We are an interior finishing contractor with our own fleet of site machines and our own repair crew. We need a mobile robot that sprays primer and topcoat on indoor walls and ceilings, because overhead spraying wears out our painters.

1. Coat walls from 100 mm above the floor up to the ceiling, and ceilings up to 2.9 m high, with water-based paint. Door and window reveals face both ways along the wall.
2. Sweep the wall at 0.4 m/s or more and deliver at least 2.5 L/min.
3. Carry 60 L of paint at 1.4 kg/L. Count the spraying tool and the drag of its supply as 3 kg at the tip.
4. Work five hours without a mains lead, at the 900 W average draw we log on site, and charge from our 48 V chargers.
5. Stow within 1,200 mm long, 700 mm wide and 1,950 mm high. Weigh at most 500 kg with a full load, for site hoists.
6. Follow a wall in a narrow room without turning round. Travel at 0.4 m/s or more, climb 5° ramps, cross 5 mm ridges and leave no marks on finished floors.
7. Other trades share the room. It must slow down near people, stop within 200 mm from travel speed, trap nobody under moving parts, and hold still and release its paint pressure when power fails.
8. Protect the electrical equipment to IP54 against paint mist and plaster dust.
9. Our crew must be able to clean the paint system daily, and to change tyres, the battery and electronic units without stripping the machine.
10. We expect to take 200 a year. This is a middle-priced machine: we pay for durability, not for show.
11. The maker should be an ordinary special-machinery firm with machining, fabrication, finishing and assembly, and regular suppliers of castings, mouldings, profiles, drives and electronics.

---

**What the room and the hoist fix**

With a 400 mm stand-off, a 2.9 m ceiling needs the gun's tip at 2.5 m, yet the machine must stow under 1.95 m. The load cases are:

- Paint: 60 × 1.4 = 84 kg, taken as 850 N, or 87 kg. With a 354 kg machine that makes 441 kg, or 1,082 N a wheel.
- 5° ramp: 441 × 9.81 × sin 5° = 377 N.
- Tool: 3 kg at the tip.

| Choice | Option | Result |
|---|---|---|
| Height | Fixed mast | The carriage's top edge must reach about 2,450 mm: 500 too tall |
| | Jointed arm on the cabinet | Every straight wall stroke needs several joints, loaded by the arm's weight |
| | **Rising mast with rising carriage** | 1,000 mm of mast travel gives 2,000 mm at the gun |
| Base | Two driven wheels and castors | Correcting the distance to the wall means turning; a 1,200 × 700 machine sweeps 1,389 mm corner to corner |
| | Roller-rimmed wheels | Move sideways, but paint and grit get into the rollers |
| | **Four steered, driven wheels** | Drive along or toward the wall without turning the body |

**One belt lifts both stages**

The mast is a 70 × 140 mm aluminium extrusion, 1,281 mm long, with two size 20 rails on each of two faces. One belt runs round pulleys at its foot and head. Its inner run is clamped to the frame and its outer run to the carriage, so one motor moves the carriage twice as far as the mast.

I budget 35 kg for the mast and 20 kg for the carriage and arm. The drive then needs (35 + 2 × 20) × 9.81 = 736 N. The reducer's 43 N·m on a 30.6 mm pitch radius gives 1,407 N, and the brake holds 4 × 20 / 0.0306 = 2,610 N.

With 10 kg at the yaw axis and the beam fully out, the moment about the belt is 98 × 0.767 = 75 N·m. Over blocks 162.5 mm apart that is about 231 N a block, which is light for this size.

**An arm that only aims**

A 300 mm slide sets the stand-off. Yaw turns 90° each way for reveals; pitch goes 60° down and 90° up for ceilings. Both use size 17 strain wave gears at 50:1, whose crossed-roller bearings carry the overhang directly.

| Axis | Need | Rated |
|---|---|---|
| Wheel | 9.4 N·m on the ramp; 1,082 N × 31 mm = 34 N·m at a 5 mm ridge | 20, peak 50 N·m |
| Steering | Scrub: 0.8 × 1,082 × 0.02 = 17 N·m | 30 N·m |
| Reach | 10 kg at 2 m/s² plus 30 N drag = 50 N | 350 N |
| Yaw | 29 N side pull × 0.136 m = 4 N·m | 16 N·m |
| Pitch | 29 N × 0.136 m = 4 N·m | 11 N·m |

**Wheels that stay loaded and do not wind up cables**

Each 200 mm wheel steers about a vertical axis through its tread, so steering does not shift the support points. Two tapered roller bearings carry the hollow steering shaft. The hub's lead passes up the bore to a slip ring, so steering needs no end stop.

The axle carrier slides 8 mm on two rods. Its bushes stand 114 mm apart, middle to middle, and the tread is 66 mm from the rods. The slide would jam only above a friction of 114 / (2 × 66) = 0.86, far above that of PTFE-lined bronze. The springs are preloaded to about 1,100 N a wheel, close to its normal share, so they give only under a wheel that takes more than that.

**Paint and power low in the body**

The 47 kg battery lies in a tunnel between the wheels, with the tank just above the deck. Braking at 1 m/s² on a 5° ramp, the machine stays upright if its centre of mass is midway between the axles and below 185 / (0.087 + 0.102) = about 980 mm. If power fails on the move, the brakes grip at once with 4 × 0.64 × 36 / 0.1 = 920 N, and with an empty tank the limit drops to 354 × 9.81 × 185 / 920 = 698 mm. The centre of mass with the mast up has still to be worked out; if it lies higher, weaker brakes must go in.

The bought piston pump has a 22 mm piston, a 16 mm rod and an 18 mm stroke. At 440 cycles a minute it moves 380 mm² × 18 mm × 440 = 3.0 L/min. At 15 MPa the rod takes 15 × 201 = 3,020 N. Rubber mounts carry the pump on a ribbed bracket.

**What 200 a year asks of the pieces**

This volume suits laser cutting, folding and machining. The mast profile needs its own die and the tread its own mould.

| Pieces | Material | Process and shape |
|---|---|---|
| Deck, shelves, bulkheads | S235, 4.8–12.7 mm | Laser-cut, welded; flat plates |
| Cabinet frame | S235 tube, mostly 31.75 × 3 mm | Sawn square, welded, rivet nuts |
| Cabinet skin, shelves, doors | DC01, mostly 1.9–2.3 mm | Laser-cut, folded; clinch nuts where threads are needed |
| Tank | Stainless 304, 1.5–2.3 mm | Folded walls, welded; painted outside |
| Mast | 6063-T6 | Extruded; rail seats and pulley rooms milled |
| Carriage, hanger, beam, uprights | 6061-T6, 12.7 mm | Laser blanks; bores and seats machined |
| Steering shafts; housings | C45; 6061-T6 | Turned; shaft bearing seats ground |
| Rims and tyres | 6061-T6; TPU | Turned; 8 mm tread moulded on |
| Drives' box | 5052-H32 | Folded, welded |

Motors, gears, guides, pump, gun, battery, sensors and drives are bought.

**Moving cables and wet air**

The cable chain's bend rides level with the mast, because the carriage moves twice as far. Arm cables and paint hose share the chain; those for the wrist then hang in loops. Drives and most switchgear sit in a box that the front door closes on a gasket, with filtered fan air. The cabinet skin itself has open windows and is not sealed.

**Stopping people from being hurt**

Sensors look all four ways and slow the machine to 0.05 m/s. Contact edges line the deck, wheel shelves and mudguards, and a switching cushion lies under the mast. The strips on the mudguards start 30 mm above the floor, at shoe height; from 120 mm up they would leave the tread bare below them, and it could run over a foot. At the foot of a ramp 118 × tan 5° = 10 mm of the 30 go, and 8 mm more when the springs give, which leaves 12 mm for a 5 mm ridge. Guards of that length are 4.8 mm thick: 150 N on a strip bend them by 2.8 mm, where 3 mm sheet would give 11 mm and rub on the tyre. A stop shuts the gun and opens a dump valve that also opens without current. The drives brake first; power goes and the brakes close after 0.6 s.

**Building and repairing it**

Weld the chassis, bolt on the wheel modules, then add the frame, tank, battery, pump and electronics. The mast is built on a bench and hung on two dowels before it is screwed on. The arm, panels, cables and doors follow.

The battery slides out at the front once the rear cover is off, its plug is pulled and its two screws are out. The suction tube lifts out behind the rear door for washing. Six screws release a tyre with its rim.

**Check against the brief**

The model below still lacks the safety scanner asked for under trapping and the reach and yaw brakes asked for under power failure. It can't be released until they are in.

| Need | Verdict |
|---|---|
| 1. Ceiling | Met: the tip reaches 2,747 mm, enough for 3.14 m at 400 mm stand-off |
| 1. Walls | Square spraying covers 712–2,712 mm; beyond that the gun tilts, at 100 mm above the floor by 51° of its 60° (497 / 400 = tan 51°), and the film there is to be tested |
| 1. Reveals | Met for aim, 90° each way; narrow openings to be tested |
| 2. Sweep | Met at 0.5 m/s: on down strokes in the gun's lowest 240 mm the lift creeps and the gun makes only 0.1 m/s, so the program sprays that band on up strokes only, which costs 240 / 100 = 2.4 s for each empty way down |
| 2. Flow | The pump gives 3.0 L/min. At 15 MPa a 0.48 mm tip would pass at most 0.181 mm² × 146 m/s = 1.6 L/min, so the gun has one of 0.74 mm, which passes at most 0.430 mm² × 146 m/s = 3.8 L/min; 2.5 L/min are 66% of that. Flow at the gun and film are to be tested |
| 3. Paint, tool | Met: 60 L stands 17 mm below the tank's top; pitch needs 4 of its 11 N·m |
| 4. Endurance, charging | Met at the stated draw with a new battery: 5,120 / 900 = 5.7 h, so five hours take 88% of its charge. Aged below that it misses them: a larger one must go in, or the buyer be asked to change it then; 48 V-class battery, charger plug and pilot to be matched |
| 5. Size | Met: 1,108 long with the gun level and 615 wide, both with wheels part-steered, and 1,770 high |
| 5. Mass | Met: 441 kg full |
| 6. Travel | Met: 0.5 m/s, sideways travel, ramp force; ridges, tipping and floor marking to be tested |
| 7. Stop | Met by calculation, with 0.1 s to react and braking at 1 m/s²: 0.05 + 0.125 = 0.175 m; the reaction time is to be tested |
| 7. Slowing near people | Sensors provided; to be tested |
| 7. Trapping | **Missed** under the arm, where nothing senses contact: a safety laser scanner must watch the floor there and stop the lift before anyone gets beneath. Its field has to be worked out, and its window tested in paint mist; the cushion under mast and carriage is to be tested |
| 7. Power failure | Wheels, lift and pitch have brakes, reach and yaw have none and need motors with them, as nothing shows that friction holds against the hose's pull; holding still and pressure release to be tested |
| 8. IP54 | To be tested |
| 9. Service | Met for the named jobs; the battery needs two people or a lift table |
| 10–11. Volume, price, shop | Processes suit 200 a year; not costed. Price and the life of belts, guides and pump packings are to be worked out before release |

These weak spots stay open:

- The pump drive's rated 3,050 N is only 1% above its load, without packing friction: its maker must confirm it, or a stronger drive is needed.
- The mudguards stand only 3 mm clear of the tyre, and touch it once a toe strip is pushed with about 320 N; a test must show that the wheel stops before that.
- With the beam in its last 65 mm and the gun turned toward the hanger, the controller limits the dip to 45°; beyond that the gun would hit it, so this limit must be proved on the controller.
- The left steering gearboxes are reached through deck holes that the floor pan covers, so the cabinet must first be stripped down to that pan, tank included. The buyer's crew has yet to be asked whether that will do.
- Play in the frame's guide blocks grows about sixfold at the raised carriage; sway is to be tested, and too much of it calls for preloaded blocks.

design.py (build123d, millimetres) builds the pieces and their assembly, and ends with product, the parts list, where each made piece names the folder of its shop programs. Its other words: bodies: what moves as one, the first standing still; joins: how the copies of a body hold; joints: a tree, each at 0 in the pose drawn; stops: copies that meet at the end of a range; couples: gears, screws, belts and cables; rolls: how it runs on the floor; springs: their two ends; cables: drawn only; order: each copy with the way it comes from, and how far; show: about six seconds of the product at work; along: threaded on before the wire is fixed; slings: cloth or cord fast to two bodies; carries: the load of its use; yearly: how many are made in a year; spec: the ratings, loads, sizes and flows of such a product; drives: what moves each axis; tools: tool points with their payload. Part 1 of 7:

FILE: design.py
"""Indoor wall and ceiling spraying robot: four steered wheels, a two-stage belt lift, a reach slide, yaw and pitch."""

import math
from contextlib import contextmanager
from typing import NamedTuple

from build123d import *


X, Y, Z = Vector(1, 0, 0), Vector(0, 1, 0), Vector(0, 0, 1)
CUT = Mode.SUBTRACT
BOTH = (-1, 1)

# ---------------------------------------------------------------- stock and screws
THIN, SKIN, PAN, STRAP, WEB, FLAT, SLAB, PLATE = 1.52, 1.9, 2.28, 3.04, 4.76, 6.35, 9.53, 12.7  # sheet and plate
TUBE, TUBE_WALL, RUNG, RUNG_WALL, TUBE_R = 31.75, 3, 19.05, 2, 4  # square tube
PRESS, BEARING_FIT = 0.02, 0.01  # interference of pins, and of small ball bearings (k5, M7)
PITCH = {3: 0.5, 4: 0.7, 5: 0.8, 6: 1, 8: 1.25, 10: 1.5}
CLEAR = {3: 3.4, 4: 4.5, 5: 5.5, 6: 6.6, 8: 9, 10: 11}
CAP_HEAD = {3: 5.5, 4: 7, 5: 8.5, 6: 10, 8: 13, 10: 16}
KEY = {3: 2.5, 4: 3, 5: 4, 6: 5, 8: 6, 10: 8}
CLINCH = {4: (5.4, 7.9, 2), 5: (6.4, 8.7, 2), 6: (8.7, 11, 4)}  # self-clinching nuts for sheet: hole, body, height
RIVET_NUT = {4: (6, 3, 8.5), 5: (7, 3.5, 9.5), 6: (9, 4, 12)}  # blind nuts for tube: hole, and where the thread begins and ends
WELD_NUT = {4: (6, 9, 3.5), 6: (8, 11, 5)}  # DIN 929: hole, across flats, height
LOCKED, DRY, PATCHED, WETTED = ", thread lock", "", ", nylon patch", ", stainless, thread lock"  # the pump shakes all of it; thread lock is kept off plastics
STANDARD = {"Cap": "ISO4762", "Button": "ISO7380", "Countersunk": "ISO10642", "Set": "ISO4026"}


class Screws(NamedTuple):
    """Like screws: their heads bear at the seats, look along out, and clamp a thickness of grip."""

    head: str
    d: int
    length: int
    out: Vector
    grip: float
    seats: list
    grade: str = LOCKED

    @property
    def name(self):
        return f"{self.head} screw M{self.d}x{self.length}{self.grade}"

    def places(self, down=0):
        return [Plane(Vector(seat) - self.out * down, z_dir=self.out).location for seat in self.seats]

    def moved(self, frame):
        point = lambda p: (frame * Pos(p)).position
        return self._replace(out=point(self.out) - point((0, 0, 0)), seats=[point(seat) for seat in self.seats])

    def threads(self, depth):
        starts = [Vector(seat) - self.out * self.grip for seat in self.seats]
        return [{"male": False, "d": self.d, "pitch": PITCH[self.d], "from": p, "to": p - self.out * depth} for p in starts]


def grid(xs, ys, zs):
    as_list = lambda v: v if isinstance(v, (list, tuple)) else [v]
    return [(x, y, z) for x in as_list(xs) for y in as_list(ys) for z in as_list(zs)]


def pair(half, middle=0):
    return (middle - half, middle + half)


def circle(d, count, first=0):
    turns = [math.radians(first + 360 * k / count) for k in range(count)]
    return [(d / 2 * math.cos(t), d / 2 * math.sin(t)) for t in turns]


# ---------------------------------------------------------------- chassis, about the middle of the floor
DECK_TOP, DECK_X, DECK_HALF, DECK_CORNER = 415, (-282, 245), 269, 56
DECK_UNDER = DECK_TOP - SLAB
FACE = 264  # outer face of the bulkheads, each side of the middle
BULKHEAD_IN = FACE - WEB
BULKHEAD_X, BULKHEAD_WING, BULKHEAD_KEEL_X, BULKHEAD_KEEL = (-149, 243), 231, (-95, 155), 128
TUNNEL_X, TUNNEL_FLOOR = (-75, 145), 140  # outer faces of the battery tunnel's walls
TUNNEL_IN = (TUNNEL_X[0] + WEB, TUNNEL_X[1] - WEB)
HATCH_X, HATCH_Z = (-73, 143), (138, 392)
SHELF_TOP, SHELF_HALF, SHELF_X, SHELF_CORNER, SHELF_BAY = 255, 275, (-257, 362), 55, 110
SHELF_UNDER = SHELF_TOP - PLATE
EDGE_H, EDGE_DEPTH, BUMPER_H, BUMPER_DEPTH = 18, 19, 26, 25  # the safety edges of the deck and of the wheel shelves, with their rails
EDGE_Z, BUMPER_Z = DECK_TOP - SLAB / 2, SHELF_TOP - PLATE / 2
C_RAIL_BACK, C_RAIL_DEPTH, C_RAIL_WALL, C_RAIL_LIP = 3, 7, 1.5, 0.8
WHEEL_X, WHEEL_Y = (-197, 300), 185
RIB_LENGTH = {"left": 165, "right": 83}
SKIRT_X, SKIRT_LOW, SKIRT_LAP = -277, 298, 26
HOOD_X, HOOD_HALF, HOOD_TOP = (DECK_X[1] - 4, 350), 256, 357
RISER_X, RISER_Y, RISER_SLOT, RISER_MOUTH = 72, 140, (54, 22), (62, 40)  # where the base's cables come up through sole and deck
EDGE_LEAD = (232, 388)  # x and z where the safety edge's lead goes in
BUMPER_LEAD_X, BUMPER_LEAD_Z = (-155, 256), SHELF_TOP + 3
OBSTACLE_Z, OBSTACLE_LEAD, RIGHT_SENSOR_Y = 318, -10, 122  # the sensors on the hood, their leads from their middle, and the pair that looks along +x
LEFT_SENSOR_X, LEFT_SENSOR_Y, LEFT_SENSOR_UP = -220, 62, 26  # the pair that looks along -x, under the skirt
NOTCH_Z = DECK_UNDER - 18  # floor of the cable ways over the battery
BATTERY_X, BATTERY_Y, BATTERY_TOP = (-59, 138), (-228, 226), 386  # it passes the open door, whose edge swings in to -63
ISOLATOR_AT, CHARGE_AT, CHARGE_RELAY_AT = (-15, 320), (95, 320), (95, 205)  # x and z on the rear cover
STRAP_AT = (35, 243)  # the earthing strap, under the tunnel

# ---------------------------------------------------------------- wheel module, about its steering axis on the floor
WHEEL_D, WHEEL_W, RIM_D, RIM_W, RIM_WALL = 200, 80, 184, 76, 6
AXLE_Z = WHEEL_D / 2
DRUM_D, DRUM_X, HUB_CAP_D, RIM_WEB = 130, (-34, 26), 90, 8
KNUCKLE_UNDER = 214
KNUCKLE_TOP = KNUCKLE_UNDER + PLATE
LEG_BACK, LEG_FRONT, LEG_HALF, LEG_FOOT = -86, -46, 48, 56  # inner faces of the channel
ROD_X, ROD_Y, ROD_D, BUMP = -66, 30, 16, 8  # the springs give only when a wheel takes more than its share
CARRIER_X, CARRIER_HALF, CARRIER_Z = pair(18, ROD_X), 46, pair(28, AXLE_Z)
TIE_TOP, TIE_W, TIE_L = CARRIER_Z[0], 28.575, 32
TIE_ROD_HOLE, TIE_SCREW_HOLE = 10, 6  # wide, so that a rod's foot finds its place within 1 and a tie bar within 0.5
AXLE_D, AXLE_KEY, BUSH_D, BUSH_L = 25, 8, 18, 20
SLEEVE_D, SLEEVE_SEAT_D, SLEEVE_TOP = 22.225, 21, KNUCKLE_UNDER - BUMP  # its bushes span twice the tread's offset from the rods
SPRING_D, SPRING_WIRE, SPRING_COILS, SPRING_FREE = 33, 5, 10, 105  # a pair is preloaded to 1,100 N
SPRING_L = KNUCKLE_UNDER - CARRIER_Z[1]
HUB_PLUG_X, HUB_PLUG_Z, HUB_LEAD_D = (-72, -38), (132, 150), 9  # between the springs
LEG_WINDOW, LEG_WINDOW_Z = (54, 26), 168  # a finger reaches the hub's plugs through it, and the toe strips' leads come in
LEAD_CLIP_X, TOE_LEAD_Z, TOE_LEAD_D = -62, 168, 3
GUARD_HALF, GUARD_R, GUARD_X, GUARD_LOW = 108, 80, (-44, 46), 30  # at shoe height; at the foot of a ramp, with the springs down, 12 are left
TOE_HALF, TOE_DEPTH, TOE_H = 39, 10, 12  # the safety strips on the mudguards lead, whichever way a wheel is steered
SPIGOT_D, COLLAR_D, COLLAR_TOP, SEAL_D, SEAL_H = 36, 65, KNUCKLE_TOP + 10, 80, 8
TAPER_BORE, TAPER_D, TAPER_T, TAPER_CUP = 30, 55, 17, 13  # 32006 X, a pair back to back
LOWER_BEARING_Z = COLLAR_TOP + 1
UPPER_BEARING_Z = LOWER_BEARING_Z + TAPER_T + 6
LOCK_NUT_Z = UPPER_BEARING_Z + TAPER_T
HOUSING_D, HOUSING_FLANGE_D, HOUSING_Z = 88, 118, (229, 286)
SEAL_Z = HOUSING_Z[0]
WORM_H, WORM_OFFSET, WORM_NECK = 48, 35, 58
SLIP_RING_Z, SLIP_RING_D, SLIP_RING_H, SLIP_RING_FOOT = HOUSING_Z[1] + WORM_H, 64, 19, 2
STEER_KEY_Z, STEER_KEY_L, KEY_SEAT = HOUSING_Z[1] + WORM_H / 2, 28, 6.5
STEER_END_D, STEER_BORE, STEER_KEY, STEER_KEY_SEAT, STEER_OUTPUT_D = 28, 16, (8, 7), 10, 40  # DIN 6885; the bore passes the hub lead's plug
LEAD_PLUG_D, LEAD_PLUG_L, PLUG_NOSE_D, PLUG_NOSE_L, ROTOR_UNDER = 15, 28, 13, 11, SLIP_RING_Z - 6
MODULES = {  # name: place, and whether the gearbox is turned over so that its motor points inward
    "front left": (Pos(WHEEL_X[0], -WHEEL_Y) * Rot(0, 0, 180), True),
    "front right": (Pos(WHEEL_X[1], -WHEEL_Y), False),
    "rear left": (Pos(WHEEL_X[0], WHEEL_Y) * Rot(0, 0, 180), False),
    "rear right": (Pos(WHEEL_X[1], WHEEL_Y), True),
}

# ---------------------------------------------------------------- cabinet
CAB_X, CAB_HALF, CAB_CHAMFER, CAB_TOP = (-272, 88), 260, 44, 1685
SHELL_TOP = DECK_TOP + 1250  # the brake's length: the roof's rim makes up the rest
LEFT_IN, SIDE_IN = CAB_X[0] + SKIN, CAB_HALF - SKIN  # inner faces of the skin
JAMB_X, JAMB_DEPTH, JAMB_Z = -206, 24, (871, 1641)
DOOR_Z, DOOR_GAP, DOOR_RETURN = (861, SHELL_TOP), 2, 20
WINDOW_X, WINDOW_Z, APRON_Z = (-165, 63), (449, 826), (416, 859)
OPENING_HALF, LOW_OPENING_Z, RECESS_Z, RECESS_BACK = 175, (466, 740), (772, 1378), -137
TOP_DOOR_HALF, TOP_DOOR_LOW = 128, 1398
POCKET_Y, POCKET_HALF, POCKET_Z, POCKET_DEPTH = 178, 26, (1472, 1580), 25
STOP_UP, SWITCH_UP = 20, -28  # from a pocket's middle: the stop button, which stands proud of the skin, and the reset button or release key
SLOT_W, SLOT_L, SLOT_Z = 20, 108, (482, 629, 776)
MID_SHELF_TOP, TOP_SHELF_TOP, TOP_SHELF_HALF = 868, 1405, 230
FLOOR_TOP = DECK_TOP + PAN
POST_X = CAB_X[1] - TUBE / 2
POST_BACK = CAB_X[1] - TUBE
WALL_X = (CAB_X[1] - TUBE_R - THIN, CAB_X[1] - TUBE_R)  # the sheets between the posts
MAST_POST_Y, CORNER_POST_Y = 96, 222
SOLE_TOP, RAIL_TOP = DECK_TOP + FLAT, CAB_TOP - PAN
POST_TOP = RAIL_TOP - TUBE
LADDER_X, LADDER_TOP, RUNG_Z = 224, 1430, (606, 1010)
LADDER_IN = TUBE / 2 - MAST_POST_Y
RUNG_L = LADDER_X - TUBE / 2 - CAB_X[1]
CLIP_X, CLIP_H, CLIP_Z = pair(19, 177), 30, (SOLE_TOP + TUBE, *[z + RUNG / 2 for z in RUNG_Z])  # the splash guard's angles, on the ladder's bars
MAT_X, MAT_Y, MAT_T, MAT_LEAD = (102, 218), (-74, 166), 25, (20, 432)  # the switching cushion under the mast, in the sole's window
MAT_RIDGE_X, MAT_RIDGE_H = (227, DECK_X[1]), 40  # its ridge under the carriage, which lies on the sole
BAY_W = CORNER_POST_Y - MAST_POST_Y - TUBE
BAY_Y = (CORNER_POST_Y + MAST_POST_Y) / 2
TANK_X, TANK_HALF, TANK_CORNER, TANK_Z = (-264, 54), 252, 60, (FLOOR_TOP + TUBE, 858)  # 60 litres stand 17 under its sealed top
TANK_SEAM, SKID_Y, SKID_X, DRAIN_AT = 150, 150, (-215, 35), (-107, 461)  # the drain's x and z, at the floor and in the rear window
FILL_X, FILL_HALF, LID_LAP, LID_GAP = (-253, -151), 140, 10, 1.6
LID_HALF, KNOB_SHOULDER_D, LID_KNOBS_AT = FILL_HALF + 27, 12, grid(sum(FILL_X) / 2, pair(FILL_HALF + 11), 0)
STIRRER_AT, STIRRER_D, STIRRER_PLATE_HALF = (-42, 45), 19.05, (41, 99)
BLADE_Z, BLADE_L, BLADE_FLAT, BLADE_WING, BLADE_PITCH = (492, 640), 74, 15, 16, 45  # two pairs that sweep 160 and drive the paint down
PUMP_AT, SUCTION_AT, SUCTION_Z, SUCTION_D, SUCTION_BUNG_D = (-40, 195), (-172, 210), 893, 22, 42
STIRRER_SEAT = TANK_Z[1] + WEB
MOUNT_X, MOUNT_Y, MOUNT_D, MOUNT_H = pair(60, PUMP_AT[0]), (50, 170), 40, 20  # round the pump's centre of mass
PUMP_PLATE_TOP, PUMP_BRACKET_LOW, PUMP_RIB_Y = 1058, 1003, (78, 144)  # the pump's bracket, on the two rear posts
PUMP_PLATE_UNDER, PUMP_FOOT = PUMP_PLATE_TOP - FLAT, PUMP_PLATE_TOP + MOUNT_H
PUMP_STROKE, MANIFOLD_AT, MANIFOLD_HALF, MANIFOLD_TOP, RETURN_AT = 18, (30, 192), 38, MID_SHELF_TOP + 67, (-22, 163)
PANEL_Y, PANEL_X, PANEL_MOUTH = -60, (-128, 48), -252  # the sealed box of the drives: its back, its width inside and its front
PANEL_Z = (MID_SHELF_TOP, TOP_SHELF_TOP - PAN)
DRIVE_X, DRIVE_Z, DIN_Z = (-106, -62, -18, 26), (1295, 1095), 935
DIN_X = {"Fuse holder": -108, "Contactor": -69, "Safety relay": -21, "Distributor": 24}
COMPUTER_AT, CONTROLLER_AT, CONVERTER_AT, BOARD_AT = (-130, 75), (-130, -60), (-110, 184), (-192, -172)
BOARD_SIZE, BOARD_T, BOARD_HOLES, BOARD_UP = (100, 70), 1.6, (45, 30), 10
BOARD_CASE, CASE_WALL, CASE_ENTRY_Y, CASE_ENTRY_Z = (124, 110, 48), 3, range(-35, 36, 14), 37
CHANNEL_X, TERMINAL_Y = (-30, -10, 10, 30), 29  # the board's terminals for lamp, stirrer, paint valve and gun
GLAND_Y, GLAND_Z = 186, (1250, 1290)  # clear of the lift reducer and its screws
AIR_SIZES = {"small": (105, 82, 88), "large": (150, 130, 118)}  # filter fans and filters: outside, screws, opening
VENT_H, COWL_D, COWL_Z, COWL_WALL = 20, 118, (12, 34), 2  # the roof vent of the drives' box: its upstand, and the cowl whose skirt hangs over it
TILT_AT, TILT_SIZE = (-238, -60), (36, 40, 22)
HOME_Z, HOME_W, HOME_H = 1438, 20, 16  # the lift's home switch, on the rear mast post: where it senses, its width and height
HOME_LEAD, PANEL_WAY, SIDE_WAY, SHELF_WAY = (62, HOME_Z), (-40, 992), (-RISER_Y, 999), (20, -200)  # cable ways
PANEL_SLOT, SIDE_SLOT, SHELF_SLOT = (130, 22), (66, 28), (70, 38)
SCANNER_AT, LAMP_AT, ANTENNA_AT = (-198, -90), (-172, -215), (-232, 90)
CHAIN_Y, CHAIN_W, CHAIN_H, CHAIN_PITCH, CHAIN_R, CHAIN_WALL = -167, 75, 38, 46, 76, 1.5
CHAIN_X, CHAIN_TOP, CHAIN_BEND_Z, CHAIN_END = CAB_X[1] + CHAIN_H / 2 + 1, 1690, 1190, (232, 1866)
CONDUIT_D, CONDUIT_R, CONDUIT_X = 46, 55, -92

# ---------------------------------------------------------------- lift; the mast about the middle of its foot
MAST_W, MAST_D, MAST_L, MAST_LAND, MAST_WALL = 70, 140, 1281, 10, 5
GROOVE_HALF, MAST_WEB, NOTCH_L = 29, 36, 95
RAIL_Y, GUIDE_H, RAIL_L, RAIL_PITCH, RAIL_W = 47, 30, 1240, 60, 20  # size 20 guides
RIDGE_H = 2  # the milled shoulder that each rear rail is pushed against
BLOCK_L, GUIDE_L = 77.5, 240
BLOCK_Z = (GUIDE_L - BLOCK_L) / 2
MAST_X, MAST_Z = CAB_X[1] + PLATE + GUIDE_H + MAST_W / 2, 1044
GUIDE_Z, CARRIAGE_Z = 1580, 1780  # middles of the fixed plate and of the carriage
LIFT = (-600, 400)  # the mast's travel; the gun's is twice that
RAIL_START = {-1: GUIDE_Z - GUIDE_L / 2 - LIFT[1] - MAST_Z, 1: CARRIAGE_Z - GUIDE_L / 2 + LIFT[0] - MAST_Z}
END_STOP_Y, END_STOP_W, END_STOP_H, END_STOP_T, PAD_T = 43, 26, 22.225, 11.112, WEB  # higher and wider than the rails
PULLEY_Z, IDLER_Z, TAKE_UP = 51, MAST_L - 50, 8
PULLEY_TEETH, PULLEY_D, PULLEY_W, BELT_W, BELT_T = 24, 59.75, 38, 30, 2.4  # 8M
PULLEY_PITCH_D = PULLEY_TEETH * 8 / math.pi
CLAMP_HALF, CLAMP_L, CLAMP_T = 25, 96, 8  # six teeth of each end of the belt
CLAMP_H = MAST_W / 2 + GUIDE_H - PULLEY_D / 2
LAND_X = (MAST_W - MAST_LAND) / 2
COVER_X, COVER_LOW = (-60, 40), 95
REDUCER_L, CUP_D = 86, 48
MAST_PINS, MAST_PIN_HOLE = grid(pair(MAST_POST_Y), 10, 0), 8.2  # y and z on the guide plate: the mast hangs on them while it is screwed on
CREEP, HOME_GAP = 120, 2.5  # the flag covers the home switch over the mast's lowest 120, where it creeps
FLAG_END = HOME_Z - MAST_Z - LIFT[0]
FLAG_Z, FLAG_FACE = (FLAG_END - CREEP, FLAG_END + 12), CAB_X[1] + HOME_H + HOME_GAP - MAST_X
MAST = Pos(MAST_X, 0, MAST_Z)
GUIDE = Pos(CAB_X[1], 0, GUIDE_Z) * Rot(0, 0, 180)  # both plates: the guide blocks lie toward -x of the outer face

# ---------------------------------------------------------------- reach, about the middle of the carriage's outer face
CARRIAGE_X = MAST_X + MAST_W / 2 + GUIDE_H + PLATE
CARRIAGE = Pos(CARRIAGE_X, 0, CARRIAGE_Z)
HANGER_Y, HANGER_L = pair(PLATE / 2, RAIL_Y), 462
REACH = (-80, 220)
SLIDE_Z, SLIDE_H, SLIDE_START, SLIDE_L, SLIDE_BLOCK_L, SADDLE_L = -52, 28, 19, 425, 61, 125  # size 15 guide
SADDLE_X = SLIDE_START - REACH[0] + SADDLE_L / 2
SADDLE_T, SADDLE_W = 22.225, 34.925
BUFFER_D, BUFFER_H = 16, 18
BEAM_BACK = HANGER_Y[0] - SLIDE_H - SADDLE_T
BEAM_FRONT = BEAM_BACK - PLATE
SCREW_Y, SCREW_Z, SCREW_LEAD, REACH_CENTRES = 16, -8, 10, 150  # 16 x 10 ball screw, 400-5M belt
DRIVE_BLOCK_X, MOTOR_SEAT_X, END_BLOCK_X, NUT_FLANGE_X = (32, 62), 42, (434, 448), 197
END_BEARING_X, END_BORE = pair(4, sum(END_BLOCK_X) / 2), 26.02  # the far bearing's outer ring slides in a plain bore (G7), 3 each way
REACH_MOTOR_Z, BELT_SETTING = SCREW_Z + REACH_CENTRES, 2  # the motor slides so far each way to tension its belt
SMALL_PULLEY_D, SMALL_PULLEY_X, SMALL_BELT_W = 30.7, (8, 30), 15  # 20 teeth, 5M
MOTOR_HOOD_TOP, MOTOR_HOOD_L = 194, 130
BOX_X, BOX_Y, BOX_Z = (56, 119), (-128, -70), (-108, 92)
VALVE_X, VALVE_Z = (180, 232), (48, 120)
VALVE_PORTS, CHECK_AT = [(VALVE_X[0] + 12, 104), (VALVE_X[1] - 14, 72)], (22, 84)  # x and z of its inlet and outlet; y and z of its check valve
PIN_D, PIN_L, PIN_OUT, LEAD_IN = 4, 16, 6, 0.5  # locating pins, and the chamfer of a milled seat
DRIVE_BLOCK_PINS, END_BLOCK_PINS = grid(DRIVE_BLOCK_X[0] + 10, (SCREW_Z - 14, SCREW_Z + 45), 0), grid(sum(END_BLOCK_X) / 2, SCREW_Z, 0)  # x and z
RAIL_PINS = grid((SLIDE_START + 52, SLIDE_START + SLIDE_L - 52), SLIDE_Z - 7.5 - PIN_D / 2, 0)  # the reach rail lies on them
SCREW_COVER_END, BEAM_COVER_Z = 365, 11  # the pitch gear swings past the one and over the other

# ---------------------------------------------------------------- wrist, about the yaw gear's output face
YAW_X, YAW_Y, YAW_Z = 499, -45, -86.5  # from the carriage
WRIST = CARRIAGE * Pos(YAW_X, YAW_Y, YAW_Z)
GEAR_D, GEAR_PILOT_D, GEAR_SEAT, GEAR_FLANGE, GEAR_CIRCLE, OUTPUT_CIRCLE = 79, 63, 16.2, 14, 71, 27  # size 17
GEAR_BACK = GEAR_SEAT + GEAR_FLANGE
MOTOR_PILOT_D, PILOT_END = 60, GEAR_BACK + 2  # centres the motor, and so the wave generator, on the circular spline
BASE_TOP = PLATE - GEAR_SEAT
TABLE_D, YOKE_HALF, YOKE_W, YOKE_TOP, PITCH_Z = 104, 22, 55, 52, 142
WAIST_W, WAIST_Z = 44, (YOKE_TOP + 8, PITCH_Z - 45)  # of the far upright, where it swings past the end block
UPRIGHT_PINS, SWIVEL_Y, SWIVEL_H = grid(pair(19), 22, 0), -45, 34
PITCH_GEAR = Plane((0, YOKE_HALF + PLATE - GEAR_SEAT, PITCH_Z), x_dir=X, z_dir=-Y).location
PITCH_JOURNAL_D, JOURNAL_ROOM = 9.97, 0.5  # the pitch pin slides into its 6000 bearing with room at its shoulder, and is bonded where it comes to lie
LEVER_TOP, ADAPTER_T, GUN_PLATE_X, GUN_PLATE_W = 48, 11, (-20, 96), 38.1
LEVER_Y = (YOKE_HALF - GEAR_SEAT, YOKE_HALF - GEAR_SEAT + PLATE)
GUN_Z, TIP_X = LEVER_TOP + SLAB + 19, 112  # from the pitch axis
GUN = WRIST * Pos(0, 0, PITCH_Z)
STOP_PIN_D, STOP_PIN_L, HARD_PIN_L = 5, 14, 18  # the stop pins meet 5 degrees past each range
polar = lambda radius, angle: circle(2 * radius, 1, angle)[0]
YAW_STOPS, YAW_DOG, PITCH_STOPS = [polar(40, s * 78) for s in BOTH], polar(40, 180), [polar(44, 216), polar(37, -12.5)]

# ---------------------------------------------------------------- hinges and latches: -y is outward; a hinge's +x points from its fixed leaf to the door's
HINGE_AXIS, LEAF_T = 4.6, 4
DOOR_SWING = {"front door": 120, "rear door": 90, "top door": 120, "battery door": 120}
CAM_L, LATCH_L, SHORT_LATCH_L = 52, 140, 88
CAM_PLAY = 0.7  # more than the folded jamb and the door stray together
CAM_Y = (JAMB_DEPTH + CAM_PLAY, JAMB_DEPTH + CAM_PLAY + STRAP)
RAMP_L, RAMP_ANGLE = 20, 20


def on_face(at, toward, outward):
    return Plane(at, x_dir=toward, z_dir=toward.cross(-outward)).location


def upright(at, outward):
    return Plane(at, x_dir=Z.cross(outward), z_dir=Z).location


def facing(at, outward):
    return Plane(at, x_dir=X if outward != -X else Y, z_dir=outward).location


DRIVE_FAN, PUMP_FAN = facing((PANEL_X[0] - PAN, -112, 1000), -X), facing((RECESS_BACK, 65, 1150), -X)  # they draw from the recess, away from the spray
BOX_FILTER, DOOR_FILTERS = facing((-68, -170, PANEL_Z[1]), Z), [facing((-40, CAB_HALF, z), Y) for z in (1290, 1530)]
HINGES = {
    "front door": [on_face((CAB_X[1], DOOR_RETURN + 1 - CAB_HALF, z), -Y, X) for z in (940, 1540)],
    "rear door": [on_face((CAB_X[1], CAB_HALF - DOOR_RETURN - 1, z), Y, X) for z in (940, 1540)],
    "top door": [on_face((CAB_X[0], TOP_DOOR_HALF - 1, z), -Y, -X) for z in (1435, 1618)],
    "battery door": [on_face((HATCH_X[0] + 0.75, -FACE, z), X, -Y) for z in (192, 333)],
}
LATCHES = {
    "front door": [upright((-162, -CAB_HALF, z), -Y) for z in (1066, 1519)],
    "rear door": [upright((-162, CAB_HALF, z), Y) for z in (1066, 1519)],
    "top door": [upright((CAB_X[0], -93, 1555), -X)],
    "battery door": [upright((102, -FACE, 320), -Y)],
}

# ---------------------------------------------------------------- screw patterns: wheel module
SHAFT_SCREWS = Screws("Countersunk", 6, 20, -Z, PLATE, [(x, y, KNUCKLE_UNDER) for x, y in circle(54, 4, 45)])
GUARD_SCREWS = Screws("Countersunk", 5, 12, -Z, WEB, grid((-36, 32), pair(16), KNUCKLE_UNDER - WEB))  # flush, as the tyre rises to 1 below them
ROD_TOP_SCREWS = Screws("Button", 8, 25, Z, PLATE, grid(ROD_X, pair(ROD_Y), KNUCKLE_TOP))  # they float in their holes, and are tightened once the carrier has set the rods' pitch
ROD_FOOT_SCREWS = Screws("Button", 8, 35, -Z, PLATE, grid(ROD_X, pair(ROD_Y), TIE_TOP - PLATE))  # long enough to catch with the springs slack, and draw them up
TIE_SCREWS = [Screws("Cap", 5, 12, Y * s, WEB, grid(pair(8, ROD_X), s * (LEG_HALF + WEB), TIE_TOP - PLATE / 2)) for s in BOTH]
LEAD_CLIP_SCREW = Screws("Button", 4, 6, Z, 1.6, [(0, 0, 1.6)])
LEAD_CLIP_ARM = 9  # from the screw to the lead
LEAD_CLIPS = [Plane((LEAD_CLIP_X, s * (LEG_HALF + WEB), TOE_LEAD_Z + LEAD_CLIP_ARM), x_dir=-Z, z_dir=Y * s).location for s in BOTH]
RIM_SCREWS = Screws("Button", 6, 20, X, RIM_WEB, [(DRUM_X[1] + RIM_WEB, y, AXLE_Z + z) for y, z in circle(110, 6)])
HOUSING_SCREWS = Screws("Cap", 8, 25, Z, PLATE, [(x, y, SHELF_TOP) for x, y in circle(103, 4, 45)])
WORM_SCREWS = Screws("Cap", 5, 60, Z, WORM_H + SLIP_RING_FOOT, grid(pair(27), pair(27), SLIP_RING_Z + SLIP_RING_FOOT))

# chassis
SKIRT_SCREWS = [Screws("Button", 5, 10, Y * s, SKIN, grid(BULKHEAD_X[0] + SKIRT_LAP / 2, s * (FACE + SKIN), (315, 380))) for s in BOTH]
HOOD_POST_AT = grid(328, pair(95), 0)
HOOD_FOOT_SCREWS = Screws("Button", 6, 25, -Z, PLATE, [(x, y, SHELF_UNDER) for x, y, _ in HOOD_POST_AT])
HOOD_SCREWS = Screws("Button", 6, 12, Z, SKIN, [(x, y, HOOD_TOP) for x, y, _ in HOOD_POST_AT])
OBSTACLE_SCREWS = Screws("Button", 4, 10, Y, SKIN, grid(pair(14), SKIN, 0), DRY)
END_SENSORS = [upright((WHEEL_X[1], s * HOOD_HALF, OBSTACLE_Z), Y * s) for s in BOTH]
RIGHT_SENSORS = [upright((HOOD_X[1], y, OBSTACLE_Z), X) for y in pair(RIGHT_SENSOR_Y)]
LEFT_SENSORS = [upright((LEFT_SENSOR_X, y, SHELF_TOP + LEFT_SENSOR_UP), -X) for y in pair(LEFT_SENSOR_Y)]
SENSOR_FOOT_SCREWS = Screws("Button", 4, 20, -Z, PLATE, grid(pair(12), 15, -LEFT_SENSOR_UP - PLATE))


def c_rail_screws(out, seats):
    """seats: on the edge of the plate that carries the rail."""
    return Screws("Countersunk", 4, 12, out, C_RAIL_BACK, [Vector(seat) + out * C_RAIL_BACK for seat in seats])


EDGE_SCREWS = [c_rail_screws(-X, grid(DECK_X[0], (-135, 0, 135), EDGE_Z)), *[c_rail_screws(Y * s, grid((-215, -70, 75, 220), s * DECK_HALF, EDGE_Z)) for s in BOTH]]
LEFT_BUMPER_SCREWS = [c_rail_screws(-X, grid(SHELF_X[0], (125, 207), 0)), c_rail_screws(Y, grid(-170, SHELF_HALF, 0))]
RIGHT_BUMPER_SCREWS = [c_rail_screws(X, grid(SHELF_X[1], (-240, -120, 0, 120, 240), 0)), *[c_rail_screws(Y * s, grid((270, 335), s * SHELF_HALF, 0)) for s in BOTH]]
LEFT_BUMPERS, RIGHT_BUMPER = [Pos(0, 0, BUMPER_Z) * Rot(90 - 90 * s, 0, 0) for s in BOTH], Pos(0, 0, BUMPER_Z)
BATTERY_SCREWS = Screws("Cap", 6, 16, Z, 5, grid((-40, 40), BATTERY_Y[0] - 11, TUNNEL_FLOOR + 5))
REAR_COVER_SCREWS = Screws("Button", 5, 10, Y, SKIN, grid((-85, 149), FACE + SKIN, (160, 370)))
SOCKET_SCREWS = Screws("Button", 4, 8, -Y, 3, grid(pair(26), -3, pair(26)))
CHARGE_RELAY_SCREWS = Screws("Button", 4, 10, Y, SKIN, grid(pair(18, CHARGE_RELAY_AT[0]), FACE + SKIN, CHARGE_RELAY_AT[1]), DRY)
STRAP_SCREW = Screws("Button", 5, 10, -Z, 3, [(*STRAP_AT, TUNNEL_FLOOR - WEB - 3)])
CLEAT_SCREWS = [Screws("Button", 4, 10, -Y, WEB, [(-86, -FACE, 287), (208, -FACE, 308), (208, -FACE, 339)], DRY), Screws("Button", 4, 16, Z, SLAB, [(207, -237, DECK_TOP)], DRY)]
SOCKETS = [upright((x, FACE + SKIN, z), Y) for x, z in (ISOLATOR_AT, CHARGE_AT)]
SOLE_SCREWS = Screws("Cap", 10, 16, Z, FLAT, grid(POST_X - 2, (-180, -45, 45, 180), SOLE_TOP) + grid(231, (-62, 20, 100, 180), SOLE_TOP))
DOWELS_AT = [(POST_X - 2, 0), (180, 185)]
FLOOR_SCREWS = Screws("Button", 5, 10, Z, PAN, grid((-235, -100), pair(90), FLOOR_TOP))
TANK_SCREWS = Screws("Cap", 6, 25, -Z, SLAB + PAN, grid((-40, 15), pair(SKID_Y), DECK_UNDER))

# cabinet
FLOOR_ROW, MID_ROW, TOP_ROW, ROOF_ROW = 432, 843, 1388, 1655
SHELL_SCREWS = Screws("Button", 4, 6, -X, SKIN, grid(CAB_X[0], pair(150), (FLOOR_ROW, TOP_ROW)) + grid(CAB_X[0], pair(185), ROOF_ROW))
JAMB_SCREWS = [Screws("Button", 4, 6, Y * s, SKIN, grid(-217, s * CAB_HALF, (MID_ROW, ROOF_ROW))) for s in BOTH]
APRON_SCREWS = [Screws("Button", 4, 6, Y * s, SKIN, grid((-189, 72), s * CAB_HALF, (FLOOR_ROW, MID_ROW))) for s in BOTH]
LINER_SCREWS = Screws("Button", 4, 6, -X, SKIN, grid(CAB_X[0], pair(194), (900, 1130, 1360)))
POST_ROW = (-CORNER_POST_Y, -MAST_POST_Y, MAST_POST_Y, CORNER_POST_Y)
MID_SHELF_SCREWS = Screws("Button", 5, 12, -X, PAN, grid(POST_BACK - PAN, POST_ROW, MID_SHELF_TOP + 16))
TOP_SHELF_SCREWS = Screws("Button", 5, 12, -X, PAN, grid(POST_BACK - PAN, POST_ROW, TOP_SHELF_TOP + 16))
ROOF_SCREWS = Screws("Button", 5, 12, Z, PAN, grid(POST_X, (-110, 30, 200), CAB_TOP))
SPLASH_SCREWS = Screws("Button", 4, 10, Y, THIN, grid(105, LADDER_IN + THIN, (SOLE_TOP + TUBE / 2, *RUNG_Z)))
CLIP_FOOT_SCREWS = Screws("Button", 4, 10, Z, SKIN, grid(pair(12, sum(CLIP_X) / 2), LADDER_IN - RUNG / 2, SKIN))
CLIP_SCREWS = Screws("Button", 4, 6, -Y, SKIN, grid(pair(9, sum(CLIP_X) / 2), LADDER_IN - SKIN, CLIP_H - 10))
CLIPS = [Pos(0, 0, z) for z in CLIP_Z]
HOME_SCREWS = Screws("Cap", 3, 12, X, 8, grid(CAB_X[1] + 8, MAST_POST_Y, (HOME_Z - 30, HOME_Z - 16)))
LID_KNOB_SCREWS = Screws("Cap", 6, 10, Z, 0, [(x, y, TANK_Z[1]) for x, y, _ in LID_KNOBS_AT])
STIRRER_PLATE_SCREWS = Screws("Button", 4, 10, Z, WEB, grid(pair(33, STIRRER_AT[0]), pair(91, STIRRER_AT[1]), STIRRER_SEAT), WETTED)
TANK_TOP_SCREWS = [STIRRER_PLATE_SCREWS, LID_KNOB_SCREWS]
STIRRER_MOTOR_SCREWS = Screws("Button", 4, 10, Z, 5, grid(pair(23, STIRRER_AT[0]), pair(23, STIRRER_AT[1]), STIRRER_SEAT + 5), WETTED)
STIRRER_SET_SCREW = Screws("Set", 5, 6, X, 0, [(STIRRER_AT[0] + 10, STIRRER_AT[1], TANK_Z[1] - 14)], WETTED)
LEVEL_AT, LEVEL_H, LEVEL_SOCKET_D, LEVEL_SOCKET_H = (-110, 162), 110, 28, 6  # its beam passes 55 clear of the blades' sweep and of the strainer
PUMP_BRACKET_SCREWS = Screws("Button", 6, 20, -X, FLAT, grid(POST_BACK - FLAT, POST_ROW[2:], (PUMP_BRACKET_LOW + 10, PUMP_PLATE_UNDER - 12)))
MOUNT_STUDS = Screws("Cap", 8, 10, -Z, 0, grid(MOUNT_X, MOUNT_Y, PUMP_FOOT))
PUMP_SCREWS = Screws("Cap", 8, 16, -Z, FLAT, grid(MOUNT_X, MOUNT_Y, PUMP_PLATE_UNDER))
MANIFOLD_SCREWS = Screws("Cap", 5, 16, Z, 9, [(MANIFOLD_AT[0] - s * 12, MANIFOLD_AT[1] + s * (MANIFOLD_HALF + 7), MID_SHELF_TOP + 9) for s in BOTH])
PANEL_FOOT_SCREWS = Screws("Button", 5, 8, Z, PAN, grid((-105, 25), (-200, -228), MID_SHELF_TOP + PAN))
PANEL_TOP_SCREWS = Screws("Button", 5, 10, Z, PAN, grid((-35, 25), PANEL_Y - 28, TOP_SHELF_TOP))
DRIVE_SCREWS = Screws("Button", 4, 8, -Y, 3, grid(0, -3, pair(82)))
DRIVES = [Pos(x, PANEL_Y, z) for z in DRIVE_Z for x in DRIVE_X]
DIN_SCREWS = Screws("Button", 4, 6, -Y, 1, grid((-110, -40, 30), PANEL_Y - 1, DIN_Z))
CASE_SIZES = {"Computer": (170, 130, 55), "Motion controller": (130, 90, 40), "Converter": (100, 70, 38)}
CASE_AT = {"Computer": COMPUTER_AT, "Motion controller": CONTROLLER_AT, "Converter": CONVERTER_AT}
CASE_SCREWS = {name: Screws("Button", 4, 8, Z, 3, [(s * (size[0] / 2 + 7), 18 * s, 3) for s in BOTH]) for name, size in CASE_SIZES.items()}
BOARD = Pos(*BOARD_AT, TOP_SHELF_TOP)
BOARD_SCREWS = Screws("Button", 3, 6, Z, BOARD_T, grid(pair(BOARD_HOLES[0]), pair(BOARD_HOLES[1]), BOARD_UP + BOARD_T), DRY)
BOARD_CASE_SCREWS = Screws("Button", 4, 8, -Z, PAN, [(s * 30, -s * 20, -PAN) for s in BOTH], DRY)
BOARD_LID_SCREWS = Screws("Countersunk", 3, 10, Z, 4, grid(pair(BOARD_CASE[0] / 2 - 6), pair(BOARD_CASE[1] / 2 - 6), BOARD_CASE[2] + 4), DRY)
AIR_SCREWS = {size: Screws("Button", 4, 10, Z, 4, grid(pair(holes / 2), pair(holes / 2), 4), PATCHED) for size, (_, holes, _) in AIR_SIZES.items()}
COWL_SCREW = Screws("Button", 4, 10, Z, COWL_WALL, [(0, 0, COWL_Z[1])], PATCHED)
TILT_SCREWS = Screws("Button", 4, 8, Z, 3, grid(TILT_AT[0], pair(TILT_SIZE[1] / 2 + 6, TILT_AT[1]), TOP_SHELF_TOP + 3))
SCANNER_SCREWS = Screws("Button", 4, 8, -Z, PAN, [(SCANNER_AT[0] + x, SCANNER_AT[1] + y, RAIL_TOP) for x, y in circle(60, 3)])
LAMP_SCREWS = Screws("Button", 4, 10, -Z, PAN, grid(pair(17, LAMP_AT[0]), LAMP_AT[1], RAIL_TOP), DRY)
CONDUIT_SCREWS = Screws("Button", 4, 10, Z, 4, grid(CONDUIT_X, pair(34, CHAIN_Y), CAB_TOP + 4))
STAY_SCREWS = Screws("Button", 4, 6, Z, SKIN, grid((35, 50), CHAIN_Y - 54, CAB_TOP + SKIN))
CHAIN_FOOT_SCREWS = Screws("Button", 5, 12, X, 1 + CHAIN_WALL, grid(CAB_X[1] + 1 + CHAIN_WALL, pair(18, CHAIN_Y), RAIL_TOP - TUBE / 2))
HINGE_SCREWS = {s: Screws("Button", 4, 8, -Y, LEAF_T, grid(s * 12, -LEAF_T, pair(16))) for s in BOTH}
POST_HINGE_SCREWS = HINGE_SCREWS[-1]._replace(length=12)
CAM_SCREW = Screws("Button", 5, 10, Y, STRAP, [(0, CAM_Y[1], 0)])


def latch_screws(length, door):
    return Screws("Button", 4, 6 if door < 3 else 10, Y, door, grid(0, door, (-22, 32 - length)))


# lift
RAIL_SCREWS = Screws("Cap", 5, 16, X, 9, grid(9, 0, list(range(20, RAIL_L, RAIL_PITCH))))
RAILS = {side: [Pos(side * MAST_W / 2, y, RAIL_START[side]) * Rot(0, 0, 90 - 90 * side) for y in pair(RAIL_Y)] for side in BOTH}
END_STOP_SCREWS = Screws("Cap", 5, 30, X, END_STOP_H, grid(END_STOP_H, pair(5.5), PAD_T + END_STOP_T / 2))
END_STOPS = {side: [Pos(side * MAST_W / 2, y, RAIL_START[side] + z) * Rot(0, 0, 90 - 90 * side) * Rot(turn, 0, 0) for y in pair(END_STOP_Y) for z, turn in ((0, 180), (RAIL_L, 0))] for side in BOTH}
BLOCK_SCREWS = Screws("Cap", 5, 12, X, 7, grid(GUIDE_H + 7, pair(16), pair(18)))
BLOCKS = [Pos(-PLATE - GUIDE_H, y, z) for y in pair(RAIL_Y) for z in pair(BLOCK_Z)]  # from either plate's outer face
CLAMP_SCREWS = Screws("Cap", 5, 50, X, CLAMP_H + 7, grid(7 - PLATE, pair(CLAMP_HALF - 5), (-36, 0, 36)))
GUIDE_SCREWS = Screws("Cap", 8, 16, X, TUBE_WALL, grid(TUBE_WALL, pair(MAST_POST_Y), (-100, -25, 50)))
COVER_SCREWS = Screws("Button", 4, 8, -Y, THIN, grid(pair(LAND_X), -MAST_D / 2 - THIN, (150, 490, 840, 1091, 1255)))
FLAG_SCREWS = Screws("Button", 4, 10, Y, STRAP, grid(-LAND_X, MAST_D / 2 + STRAP, pair(40, sum(FLAG_Z) / 2)))
CAP_SCREWS = Screws("Button", 5, 16, Z, FLAT, grid(pair(LAND_X), pair(61), MAST_L + FLAT))
TENSION_SCREWS = Screws("Cap", 6, 65, Z, MAST_L + FLAT - IDLER_Z - 7.5, grid(0, pair(42), MAST_L + FLAT))
CEILING_AT = (14, -56)
CEILING_SCREWS = Screws("Cap", 3, 8, Z, 3, grid(pair(9, CEILING_AT[0] - 14), CEILING_AT[1] - 2, MAST_L + FLAT + 3)[:1] + [(CEILING_AT[0] + 2, CEILING_AT[1] + 18, MAST_L + FLAT + 3)])
CAMERA_Z = (1105, 1205)
CAMERA_SCREWS = Screws("Cap", 4, 12, Y, 4, grid(-LAND_X, MAST_D / 2 + 4, (CAMERA_Z[0] - 8, CAMERA_Z[1] + 8)))
CUP_SCREWS = Screws("Countersunk", 4, 12, -Y, 4, [(x, -MAST_D / 2 - 4, PULLEY_Z + z) for x, z in circle(2 * LAND_X, 2)])
REDUCER_SCREWS = Screws("Cap", 6, 100, Y, REDUCER_L, grid(pair(LAND_X), MAST_D / 2 + REDUCER_L, pair(LAND_X, PULLEY_Z)))
SHAFT_END_Y = (-43, MAST_D / 2 + REDUCER_L)
SHAFT_END_SCREWS = [Screws("Button", 8, 20, Y * s, STRAP + 0.5, [(0, y + s * STRAP, PULLEY_Z)]) for s, y in zip(BOTH, SHAFT_END_Y)]

# reach
HANGER_SCREWS = Screws("Cap", 6, 20, -X, 6, grid(-6, RAIL_Y, (-105, -60, -15, 25, 62)))
SLIDE_SCREWS = Screws("Cap", 4, 20, -Y, 9.7, grid([SLIDE_START + 32.5 + 60 * k for k in range(7)], HANGER_Y[0] - 9.7, SLIDE_Z))
SLIDE_STOP_SCREWS = Screws("Cap", 5, 20, -Y, 12, grid((SLIDE_START - BUFFER_D / 2, SLIDE_START + SLIDE_L + BUFFER_D / 2), HANGER_Y[0] - 12, SLIDE_Z))
SLIDE_BLOCK_X = pair((SADDLE_L - SLIDE_BLOCK_L) / 2, SADDLE_X)
SADDLE_SCREWS = Screws("Cap", 4, 40, -Y, PLATE + SADDLE_T, grid([x + dx for x in SLIDE_BLOCK_X for dx in pair(13)], BEAM_FRONT, pair(13, SLIDE_Z)))
DRIVE_BLOCK_SCREWS = Screws("Cap", 5, 25, Y, PLATE, grid((39, 55), HANGER_Y[1], (SCREW_Z + 28, SCREW_Z + 62)))
END_BLOCK_SCREWS = Screws("Cap", 5, 20, Y, PLATE, grid(sum(END_BLOCK_X) / 2, HANGER_Y[1], pair(12, SCREW_Z)))
RETAINER_SCREWS = Screws("Button", 4, 10, X, STRAP, grid(DRIVE_BLOCK_X[1] + STRAP, pair(14.5, SCREW_Y), pair(14.5, SCREW_Z)))
NUT_SCREWS = Screws("Cap", 5, 20, X, 10, [(NUT_FLANGE_X + 10, SCREW_Y + y, SCREW_Z + z) for y, z in circle(38, 4, 45)])
NUT_BLOCK_SCREWS = Screws("Cap", 5, 20, -Y, PLATE, grid((NUT_FLANGE_X - 34, NUT_FLANGE_X - 22), BEAM_FRONT, pair(17, SCREW_Z)))
REACH_MOTOR = Plane((MOTOR_SEAT_X, SCREW_Y, REACH_MOTOR_Z), x_dir=Y, z_dir=-X).location
SERVO_60_SCREWS = Screws("Cap", 5, 25, -Z, 7, [(x, y, -7) for x, y in circle(70, 4, 45)])
REACH_MOTOR_SCREWS = SERVO_60_SCREWS.moved(REACH_MOTOR)
PULLEY_SET_SCREWS = {d: Screws("Set", 4, 6, -Y, 0, [(sum(SMALL_PULLEY_X) / 2, 1 - d / 2 - 6, 0)]) for d in (10, 14)}  # on the shafts' flats
MOTOR_HOOD_SCREWS = Screws("Button", 4, 8, Z, THIN, grid(DRIVE_BLOCK_X[0] + 5, pair(20, SCREW_Y), MOTOR_HOOD_TOP))
BELT_GUARD_SCREWS = Screws("Button", 4, 8, -Y, THIN, grid(DRIVE_BLOCK_X[0] + 7, SCREW_Y - 20 - THIN, (SCREW_Z + 42, SCREW_Z + 76)))
BELT_SHIELD_SCREWS = Screws("Button", 4, 8, Y, THIN, [(x, HANGER_Y[1] + THIN, z) for x, z in ((22, 42), (56, 72))])
SCREW_COVER_SCREWS = Screws("Button", 4, 8, -Y, THIN, grid((95, 165, 255), HANGER_Y[0] - THIN, 30))
BEAM_COVER_SCREWS = Screws("Button", 4, 8, Y, THIN, grid((235, 290, 345), BEAM_BACK + THIN, BEAM_COVER_Z - 17))
VALVE_SCREWS = Screws("Cap", 5, 20, Y, PLATE, grid((VALVE_X[0] + 10, VALVE_X[1] - 18), HANGER_Y[1], 60))
BRACKET_SCREWS = Screws("Cap", 6, 12, X, STRAP, grid(STRAP, -RAIL_Y, (-40, 0, 40)))
BOX_SCREWS = Screws("Button", 4, 12, Y, STRAP, grid(sum(BOX_X) / 2, BOX_Y[1] + STRAP, (-80, 64)), DRY)
BOX_LID_SCREWS = Screws("Countersunk", 3, 10, -Y, 4, grid((BOX_X[0] + 6, BOX_X[1] - 6), BOX_Y[0], (BOX_Z[0] + 6, BOX_Z[1] - 6)), DRY)
CHAIN_ARM_SCREWS = Screws("Button", 5, 10, -Y, STRAP, grid(40, BOX_Y[1] - STRAP, (45, 75)))
CHAIN_BACK = CHAIN_Y + CHAIN_W / 2
CHAIN_END_SCREWS = Screws("Button", 5, 12, Y, STRAP + CHAIN_WALL, grid(CHAIN_END[0] - CARRIAGE_X, CHAIN_BACK + STRAP, (54, 76)))

# wrist
BASE_SCREWS = Screws("Cap", 6, 25, -Z, PLATE, grid((-155, -115, -75), BEAM_BACK - PLATE / 2 - YAW_Y, -GEAR_SEAT))
GEAR_SCREWS = {t: Screws("Cap", 4, 24 + t, -Z, GEAR_FLANGE + t, [(x, y, -GEAR_BACK - t) for x, y in circle(GEAR_CIRCLE, 4, 45)]) for t in (6, ADAPTER_T)}
OUTPUT_SCREWS = {t: Screws("Cap", 5, n, Z, t, [(x, y, t) for x, y in circle(OUTPUT_CIRCLE, 6, 30)]) for t, n in ((YOKE_TOP, 60), (PLATE + 5, 25))}
UPRIGHT_SCREWS = [Screws("Cap", 6, 25, Y * s, PLATE, grid(pair(19), s * (YOKE_HALF + PLATE), 38)) for s in BOTH]
SWIVEL_STUD = Screws("Cap", 8, 11, Z, 0, [(0, SWIVEL_Y, PLATE)])
PITCH_MOTOR = PITCH_GEAR * Pos(0, 0, -GEAR_BACK - ADAPTER_T)
SERVO_40_SCREWS = Screws("Cap", 4, 12, -Z, 5, [(x, y, -5) for x, y in circle(46, 2, 45)])
GUN_PLATE_SCREWS = Screws("Countersunk", 5, 20, Z, SLAB, grid(pair(11), sum(LEVER_Y) / 2, LEVER_TOP + SLAB))
GUN_SCREWS = Screws("Cap", 5, 16, -Z, SLAB, grid((50, 76), 0, LEVER_TOP))


# ================================================================ features
def section(axis, level):
    """The plane square to an axis: its coordinates are (y, z), (x, z) or (x, y)."""
    return {"x": Plane.YZ.offset(level), "y": Plane.XZ.offset(-level), "z": Plane.XY.offset(level)}[axis]

def outline(plane, corners):
    """A sketch through corners (u, v) or (u, v, radius)."""
    with BuildSketch(plane) as sketch:
        Polygon(*[c[:2] for c in corners], align=None)
        for radius in {c[2] for c in corners if len(c) > 2 and c[2]}:
            spots = [Vector(*c[:2]) for c in corners if len(c) > 2 and c[2] == radius]
            fillet([v for v in sketch.vertices() if any((Vector(v) - s).length < 1e-6 for s in spots)], radius)
    return sketch.sketch


def rectangle(us, vs, radius=0):
    return [(us[0], vs[0], radius), (us[1], vs[0], radius), (us[1], vs[1], radius), (us[0], vs[1], radius)]


def mirrored(half, about="u"):
    """A whole outline from its half: the v of the other half is turned over, or the u if about is "v"."""
    flip = (lambda c: (c[0], -c[1], *c[2:])) if about == "u" else (lambda c: (-c[0], *c[1:]))
    return half + [flip(c) for c in reversed(half)]


def pad(axis, span, corners, mode=Mode.ADD):
    extrude(outline(section(axis, span[0]), corners), span[1] - span[0], dir={"x": X, "y": Y, "z": Z}[axis], mode=mode)


def block(xs, ys, zs, mode=Mode.ADD):
    with Locations((sum(xs) / 2, sum(ys) / 2, sum(zs) / 2)):
        Box(abs(xs[1] - xs[0]), abs(ys[1] - ys[0]), abs(zs[1] - zs[0]), mode=mode)


def rounds(axis, span, d, centres=((0, 0),), mode=Mode.ADD):
    """Bosses, or holes, along an axis."""
    with BuildSketch(section(axis, span[0])) as sketch:
        with Locations(*[tuple(c[:2]) for c in centres]):
            Circle(d / 2)
    extrude(sketch.sketch, span[1] - span[0], dir={"x": X, "y": Y, "z": Z}[axis], mode=mode)


def slots(plane, depth, length, width, centres, angle=0, mode=CUT):
    with BuildSketch(plane) as sketch:
        with Locations(*centres):
            SlotOverall(length, width, rotation=angle)
    extrude(sketch.sketch, depth, dir=plane.z_dir, mode=mode)


def turned(steps, axis="z", centre=(0, 0), mode=Mode.ADD):
    """Revolves an outline of (diameter, level) or (diameter, level, radius) about an axis."""
    origin = section(axis, 0).from_local_coords(centre)
    along, across = {"x": (X, Y), "y": (Y, Z), "z": (Z, X)}[axis]
    plane = Plane(origin, x_dir=across, z_dir=across.cross(along))
    revolve(outline(plane, [(s[0] / 2, *s[1:]) for s in steps]), Axis(origin, along), mode=mode)


def folded(axis, span, path, t, radius=None):
    """Sheet of thickness t, bent along an axis: one face follows the path and the metal lies to its left. A corner (u, v, r) has its own inside radius."""
    points = [Vector(*p[:2]) for p in path]
    ways = [(b - a).normalized() for a, b in zip(points, points[1:])]
    near, far = [], []
    for k, p in enumerate(points):
        before, after = ways[max(k - 1, 0)], ways[min(k, len(ways) - 1)]
        q = p + Z.cross(before + after) * (t / (1 + before.dot(after)))
        inside, turn = path[k][2] if len(path[k]) > 2 else radius or math.ceil(t), before.cross(after).Z
        outer, inner = (0, 0) if abs(turn) < 1e-9 else (inside + t, inside) if turn > 0 else (inside, inside + t)
        near.append((p.X, p.Y, outer))
        far.append((q.X, q.Y, inner))
    pad(axis, span, near + far[::-1])


def flange(plane, span, t, height):
    """A flange whose outer face stands on the plane's y axis and looks along its x; it rises along z from the sheet's far face."""
    radius = math.ceil(t)
    side = Plane(plane.origin + plane.y_dir * span[0], x_dir=plane.x_dir, z_dir=-plane.y_dir)
    corners = [(-radius - t - 1, 0), (0, 0, radius + t), (0, height), (-t, height), (-t, t, radius), (-radius - t - 1, t)]
    extrude(outline(side, corners), span[1] - span[0], dir=plane.y_dir)


def rim(a, b, level, rise, t, height):
    """A flange along the edge from a to b of a level sheet that lies to the left of it; rise is 1 for up, -1 for down."""
    a, b = Vector(*a, level), Vector(*b, level)
    flange(Plane(a, x_dir=(b - a).normalized().cross(Z), z_dir=Z * rise), sorted((0, (b - a).length * rise)), t, height)


def setback(t):
    """From a flange's outer face to where its bend begins."""
    return math.ceil(t) + t


def bore(places, d, depth):
    with Locations(*places):
        Cylinder(d / 2, depth, align=(Align.CENTER, Align.CENTER, Align.MAX), mode=CUT)


def clearance(*patterns, sunk=0):
    """Clearance holes through the grip; countersunk, or counterbored by sunk."""
    for screws in patterns:
        bore(screws.places(), CLEAR[screws.d], screws.grip)
        if sunk:
            bore(screws.places(-sunk), {3: 6.5, 4: 8, 5: 10, 6: 11}[screws.d], sunk)
        if screws.head == "Countersunk":
            mouth = 2.24 * screws.d / 2
            with Locations(*screws.places()):
                Cone(1, mouth, mouth - 1, align=(Align.CENTER, Align.CENTER, Align.MAX), mode=CUT)


def lead_in(axis, level, d, centre, way):
    """The chamfer at the mouth of a seat, which runs that way along the axis."""
    turned([(0, level), (d + 2 * LEAD_IN, level), (d, level + way * LEAD_IN), (0, level + way * LEAD_IN)], axis, centre, CUT)


def tapped(*patterns, through=0):
    """Tapped holes behind the grip: through a wall of that thickness, or blind over a deeper core hole."""
    for screws in patterns:
        depth = through or math.ceil(screws.length - screws.grip + (1 if screws.d < 6 else 2))
        bore(screws.places(screws.grip), screws.d, depth)
        if not through:
            bore(screws.places(screws.grip), core(screws.d), depth + run_out(screws.d))


def core(d):
    return round(d - PITCH[d] + 0.01, 1)


def run_out(d):
    return math.ceil(2 * PITCH[d])


def square_tube(axis, span, size, wall):
    pad(axis, span, rectangle(pair(size / 2), pair(size / 2), TUBE_R))
    pad(axis, span, rectangle(pair(size / 2 - wall), pair(size / 2 - wall), TUBE_R - wall), CUT)


def at_each(screws, frames):
    return [screws.moved(frame) for frame in frames]


def seats_at(screws, z):
    return screws._replace(seats=[p for p in screws.seats if p[2] == z])


CLINCHED = {  # sheets too thin for a thread: thickness, and the screws that get a nut
    "Tunnel floor": (WEB, [BATTERY_SCREWS]),
    "Sensor bracket": (SKIN, [SENSOR_FOOT_SCREWS]),
    "Rear cover": (SKIN, at_each(SOCKET_SCREWS, SOCKETS)),
    "Floor pan": (PAN, [seats_at(s, FLOOR_ROW) for s in (SHELL_SCREWS, *APRON_SCREWS)]),
    "Splash guard": (THIN, at_each(CLIP_SCREWS, CLIPS)),
    "Middle shelf": (PAN, [*[seats_at(s, MID_ROW) for s in (*JAMB_SCREWS, *APRON_SCREWS)], PANEL_FOOT_SCREWS, MANIFOLD_SCREWS]),
    "Drive panel": (PAN, [PANEL_TOP_SCREWS, DIN_SCREWS, *at_each(DRIVE_SCREWS, DRIVES), AIR_SCREWS["small"].moved(BOX_FILTER)]),
    "Left box side": (PAN, [AIR_SCREWS["small"].moved(DRIVE_FAN)]),
    "Recess liner": (SKIN, [LINER_SCREWS, AIR_SCREWS["large"].moved(PUMP_FAN)]),
    "Top shelf": (PAN, [seats_at(SHELL_SCREWS, TOP_ROW), TILT_SCREWS, *[CASE_SCREWS[name].moved(Pos(*at, TOP_SHELF_TOP)) for name, at in CASE_AT.items()]]),
    "Roof": (PAN, [*[seats_at(s, ROOF_ROW) for s in (SHELL_SCREWS, *JAMB_SCREWS)], CONDUIT_SCREWS, STAY_SCREWS]),
    "Shell": (SKIN, at_each(HINGE_SCREWS[-1], HINGES["top door"])),
    **{name.capitalize(): (SKIN, at_each(HINGE_SCREWS[1], HINGES[name])) for name in ("front door", "top door")},
    "Rear door": (SKIN, at_each(HINGE_SCREWS[1], HINGES["rear door"]) + at_each(AIR_SCREWS["large"], DOOR_FILTERS)),
    "Box bracket": (STRAP, [CHAIN_ARM_SCREWS]),
}


def clinch_holes(name):
    wall, patterns = CLINCHED[name]
    for screws in patterns:
        bore(screws.places(screws.grip), CLINCH[screws.d][0], wall)


def air_holes(size, wall, *frames):
    bore(frames, AIR_SIZES[size][2], wall)


def rivet_nut_holes(*patterns):
    for screws in patterns:
        bore(screws.places(screws.grip), RIVET_NUT[screws.d][0], TUBE_WALL)


# ================================================================ the list of pieces
PIECES = {}
S235, S355, DC01, C45, STAINLESS = "mild steel S235", "structural steel S355", "steel DC01", "steel C45", "stainless steel 304"
ALUMINIUM, SHEET_ALUMINIUM, EXTRUDED = "aluminium 6061-T6", "aluminium 5052-H32", "aluminium 6063-T6"
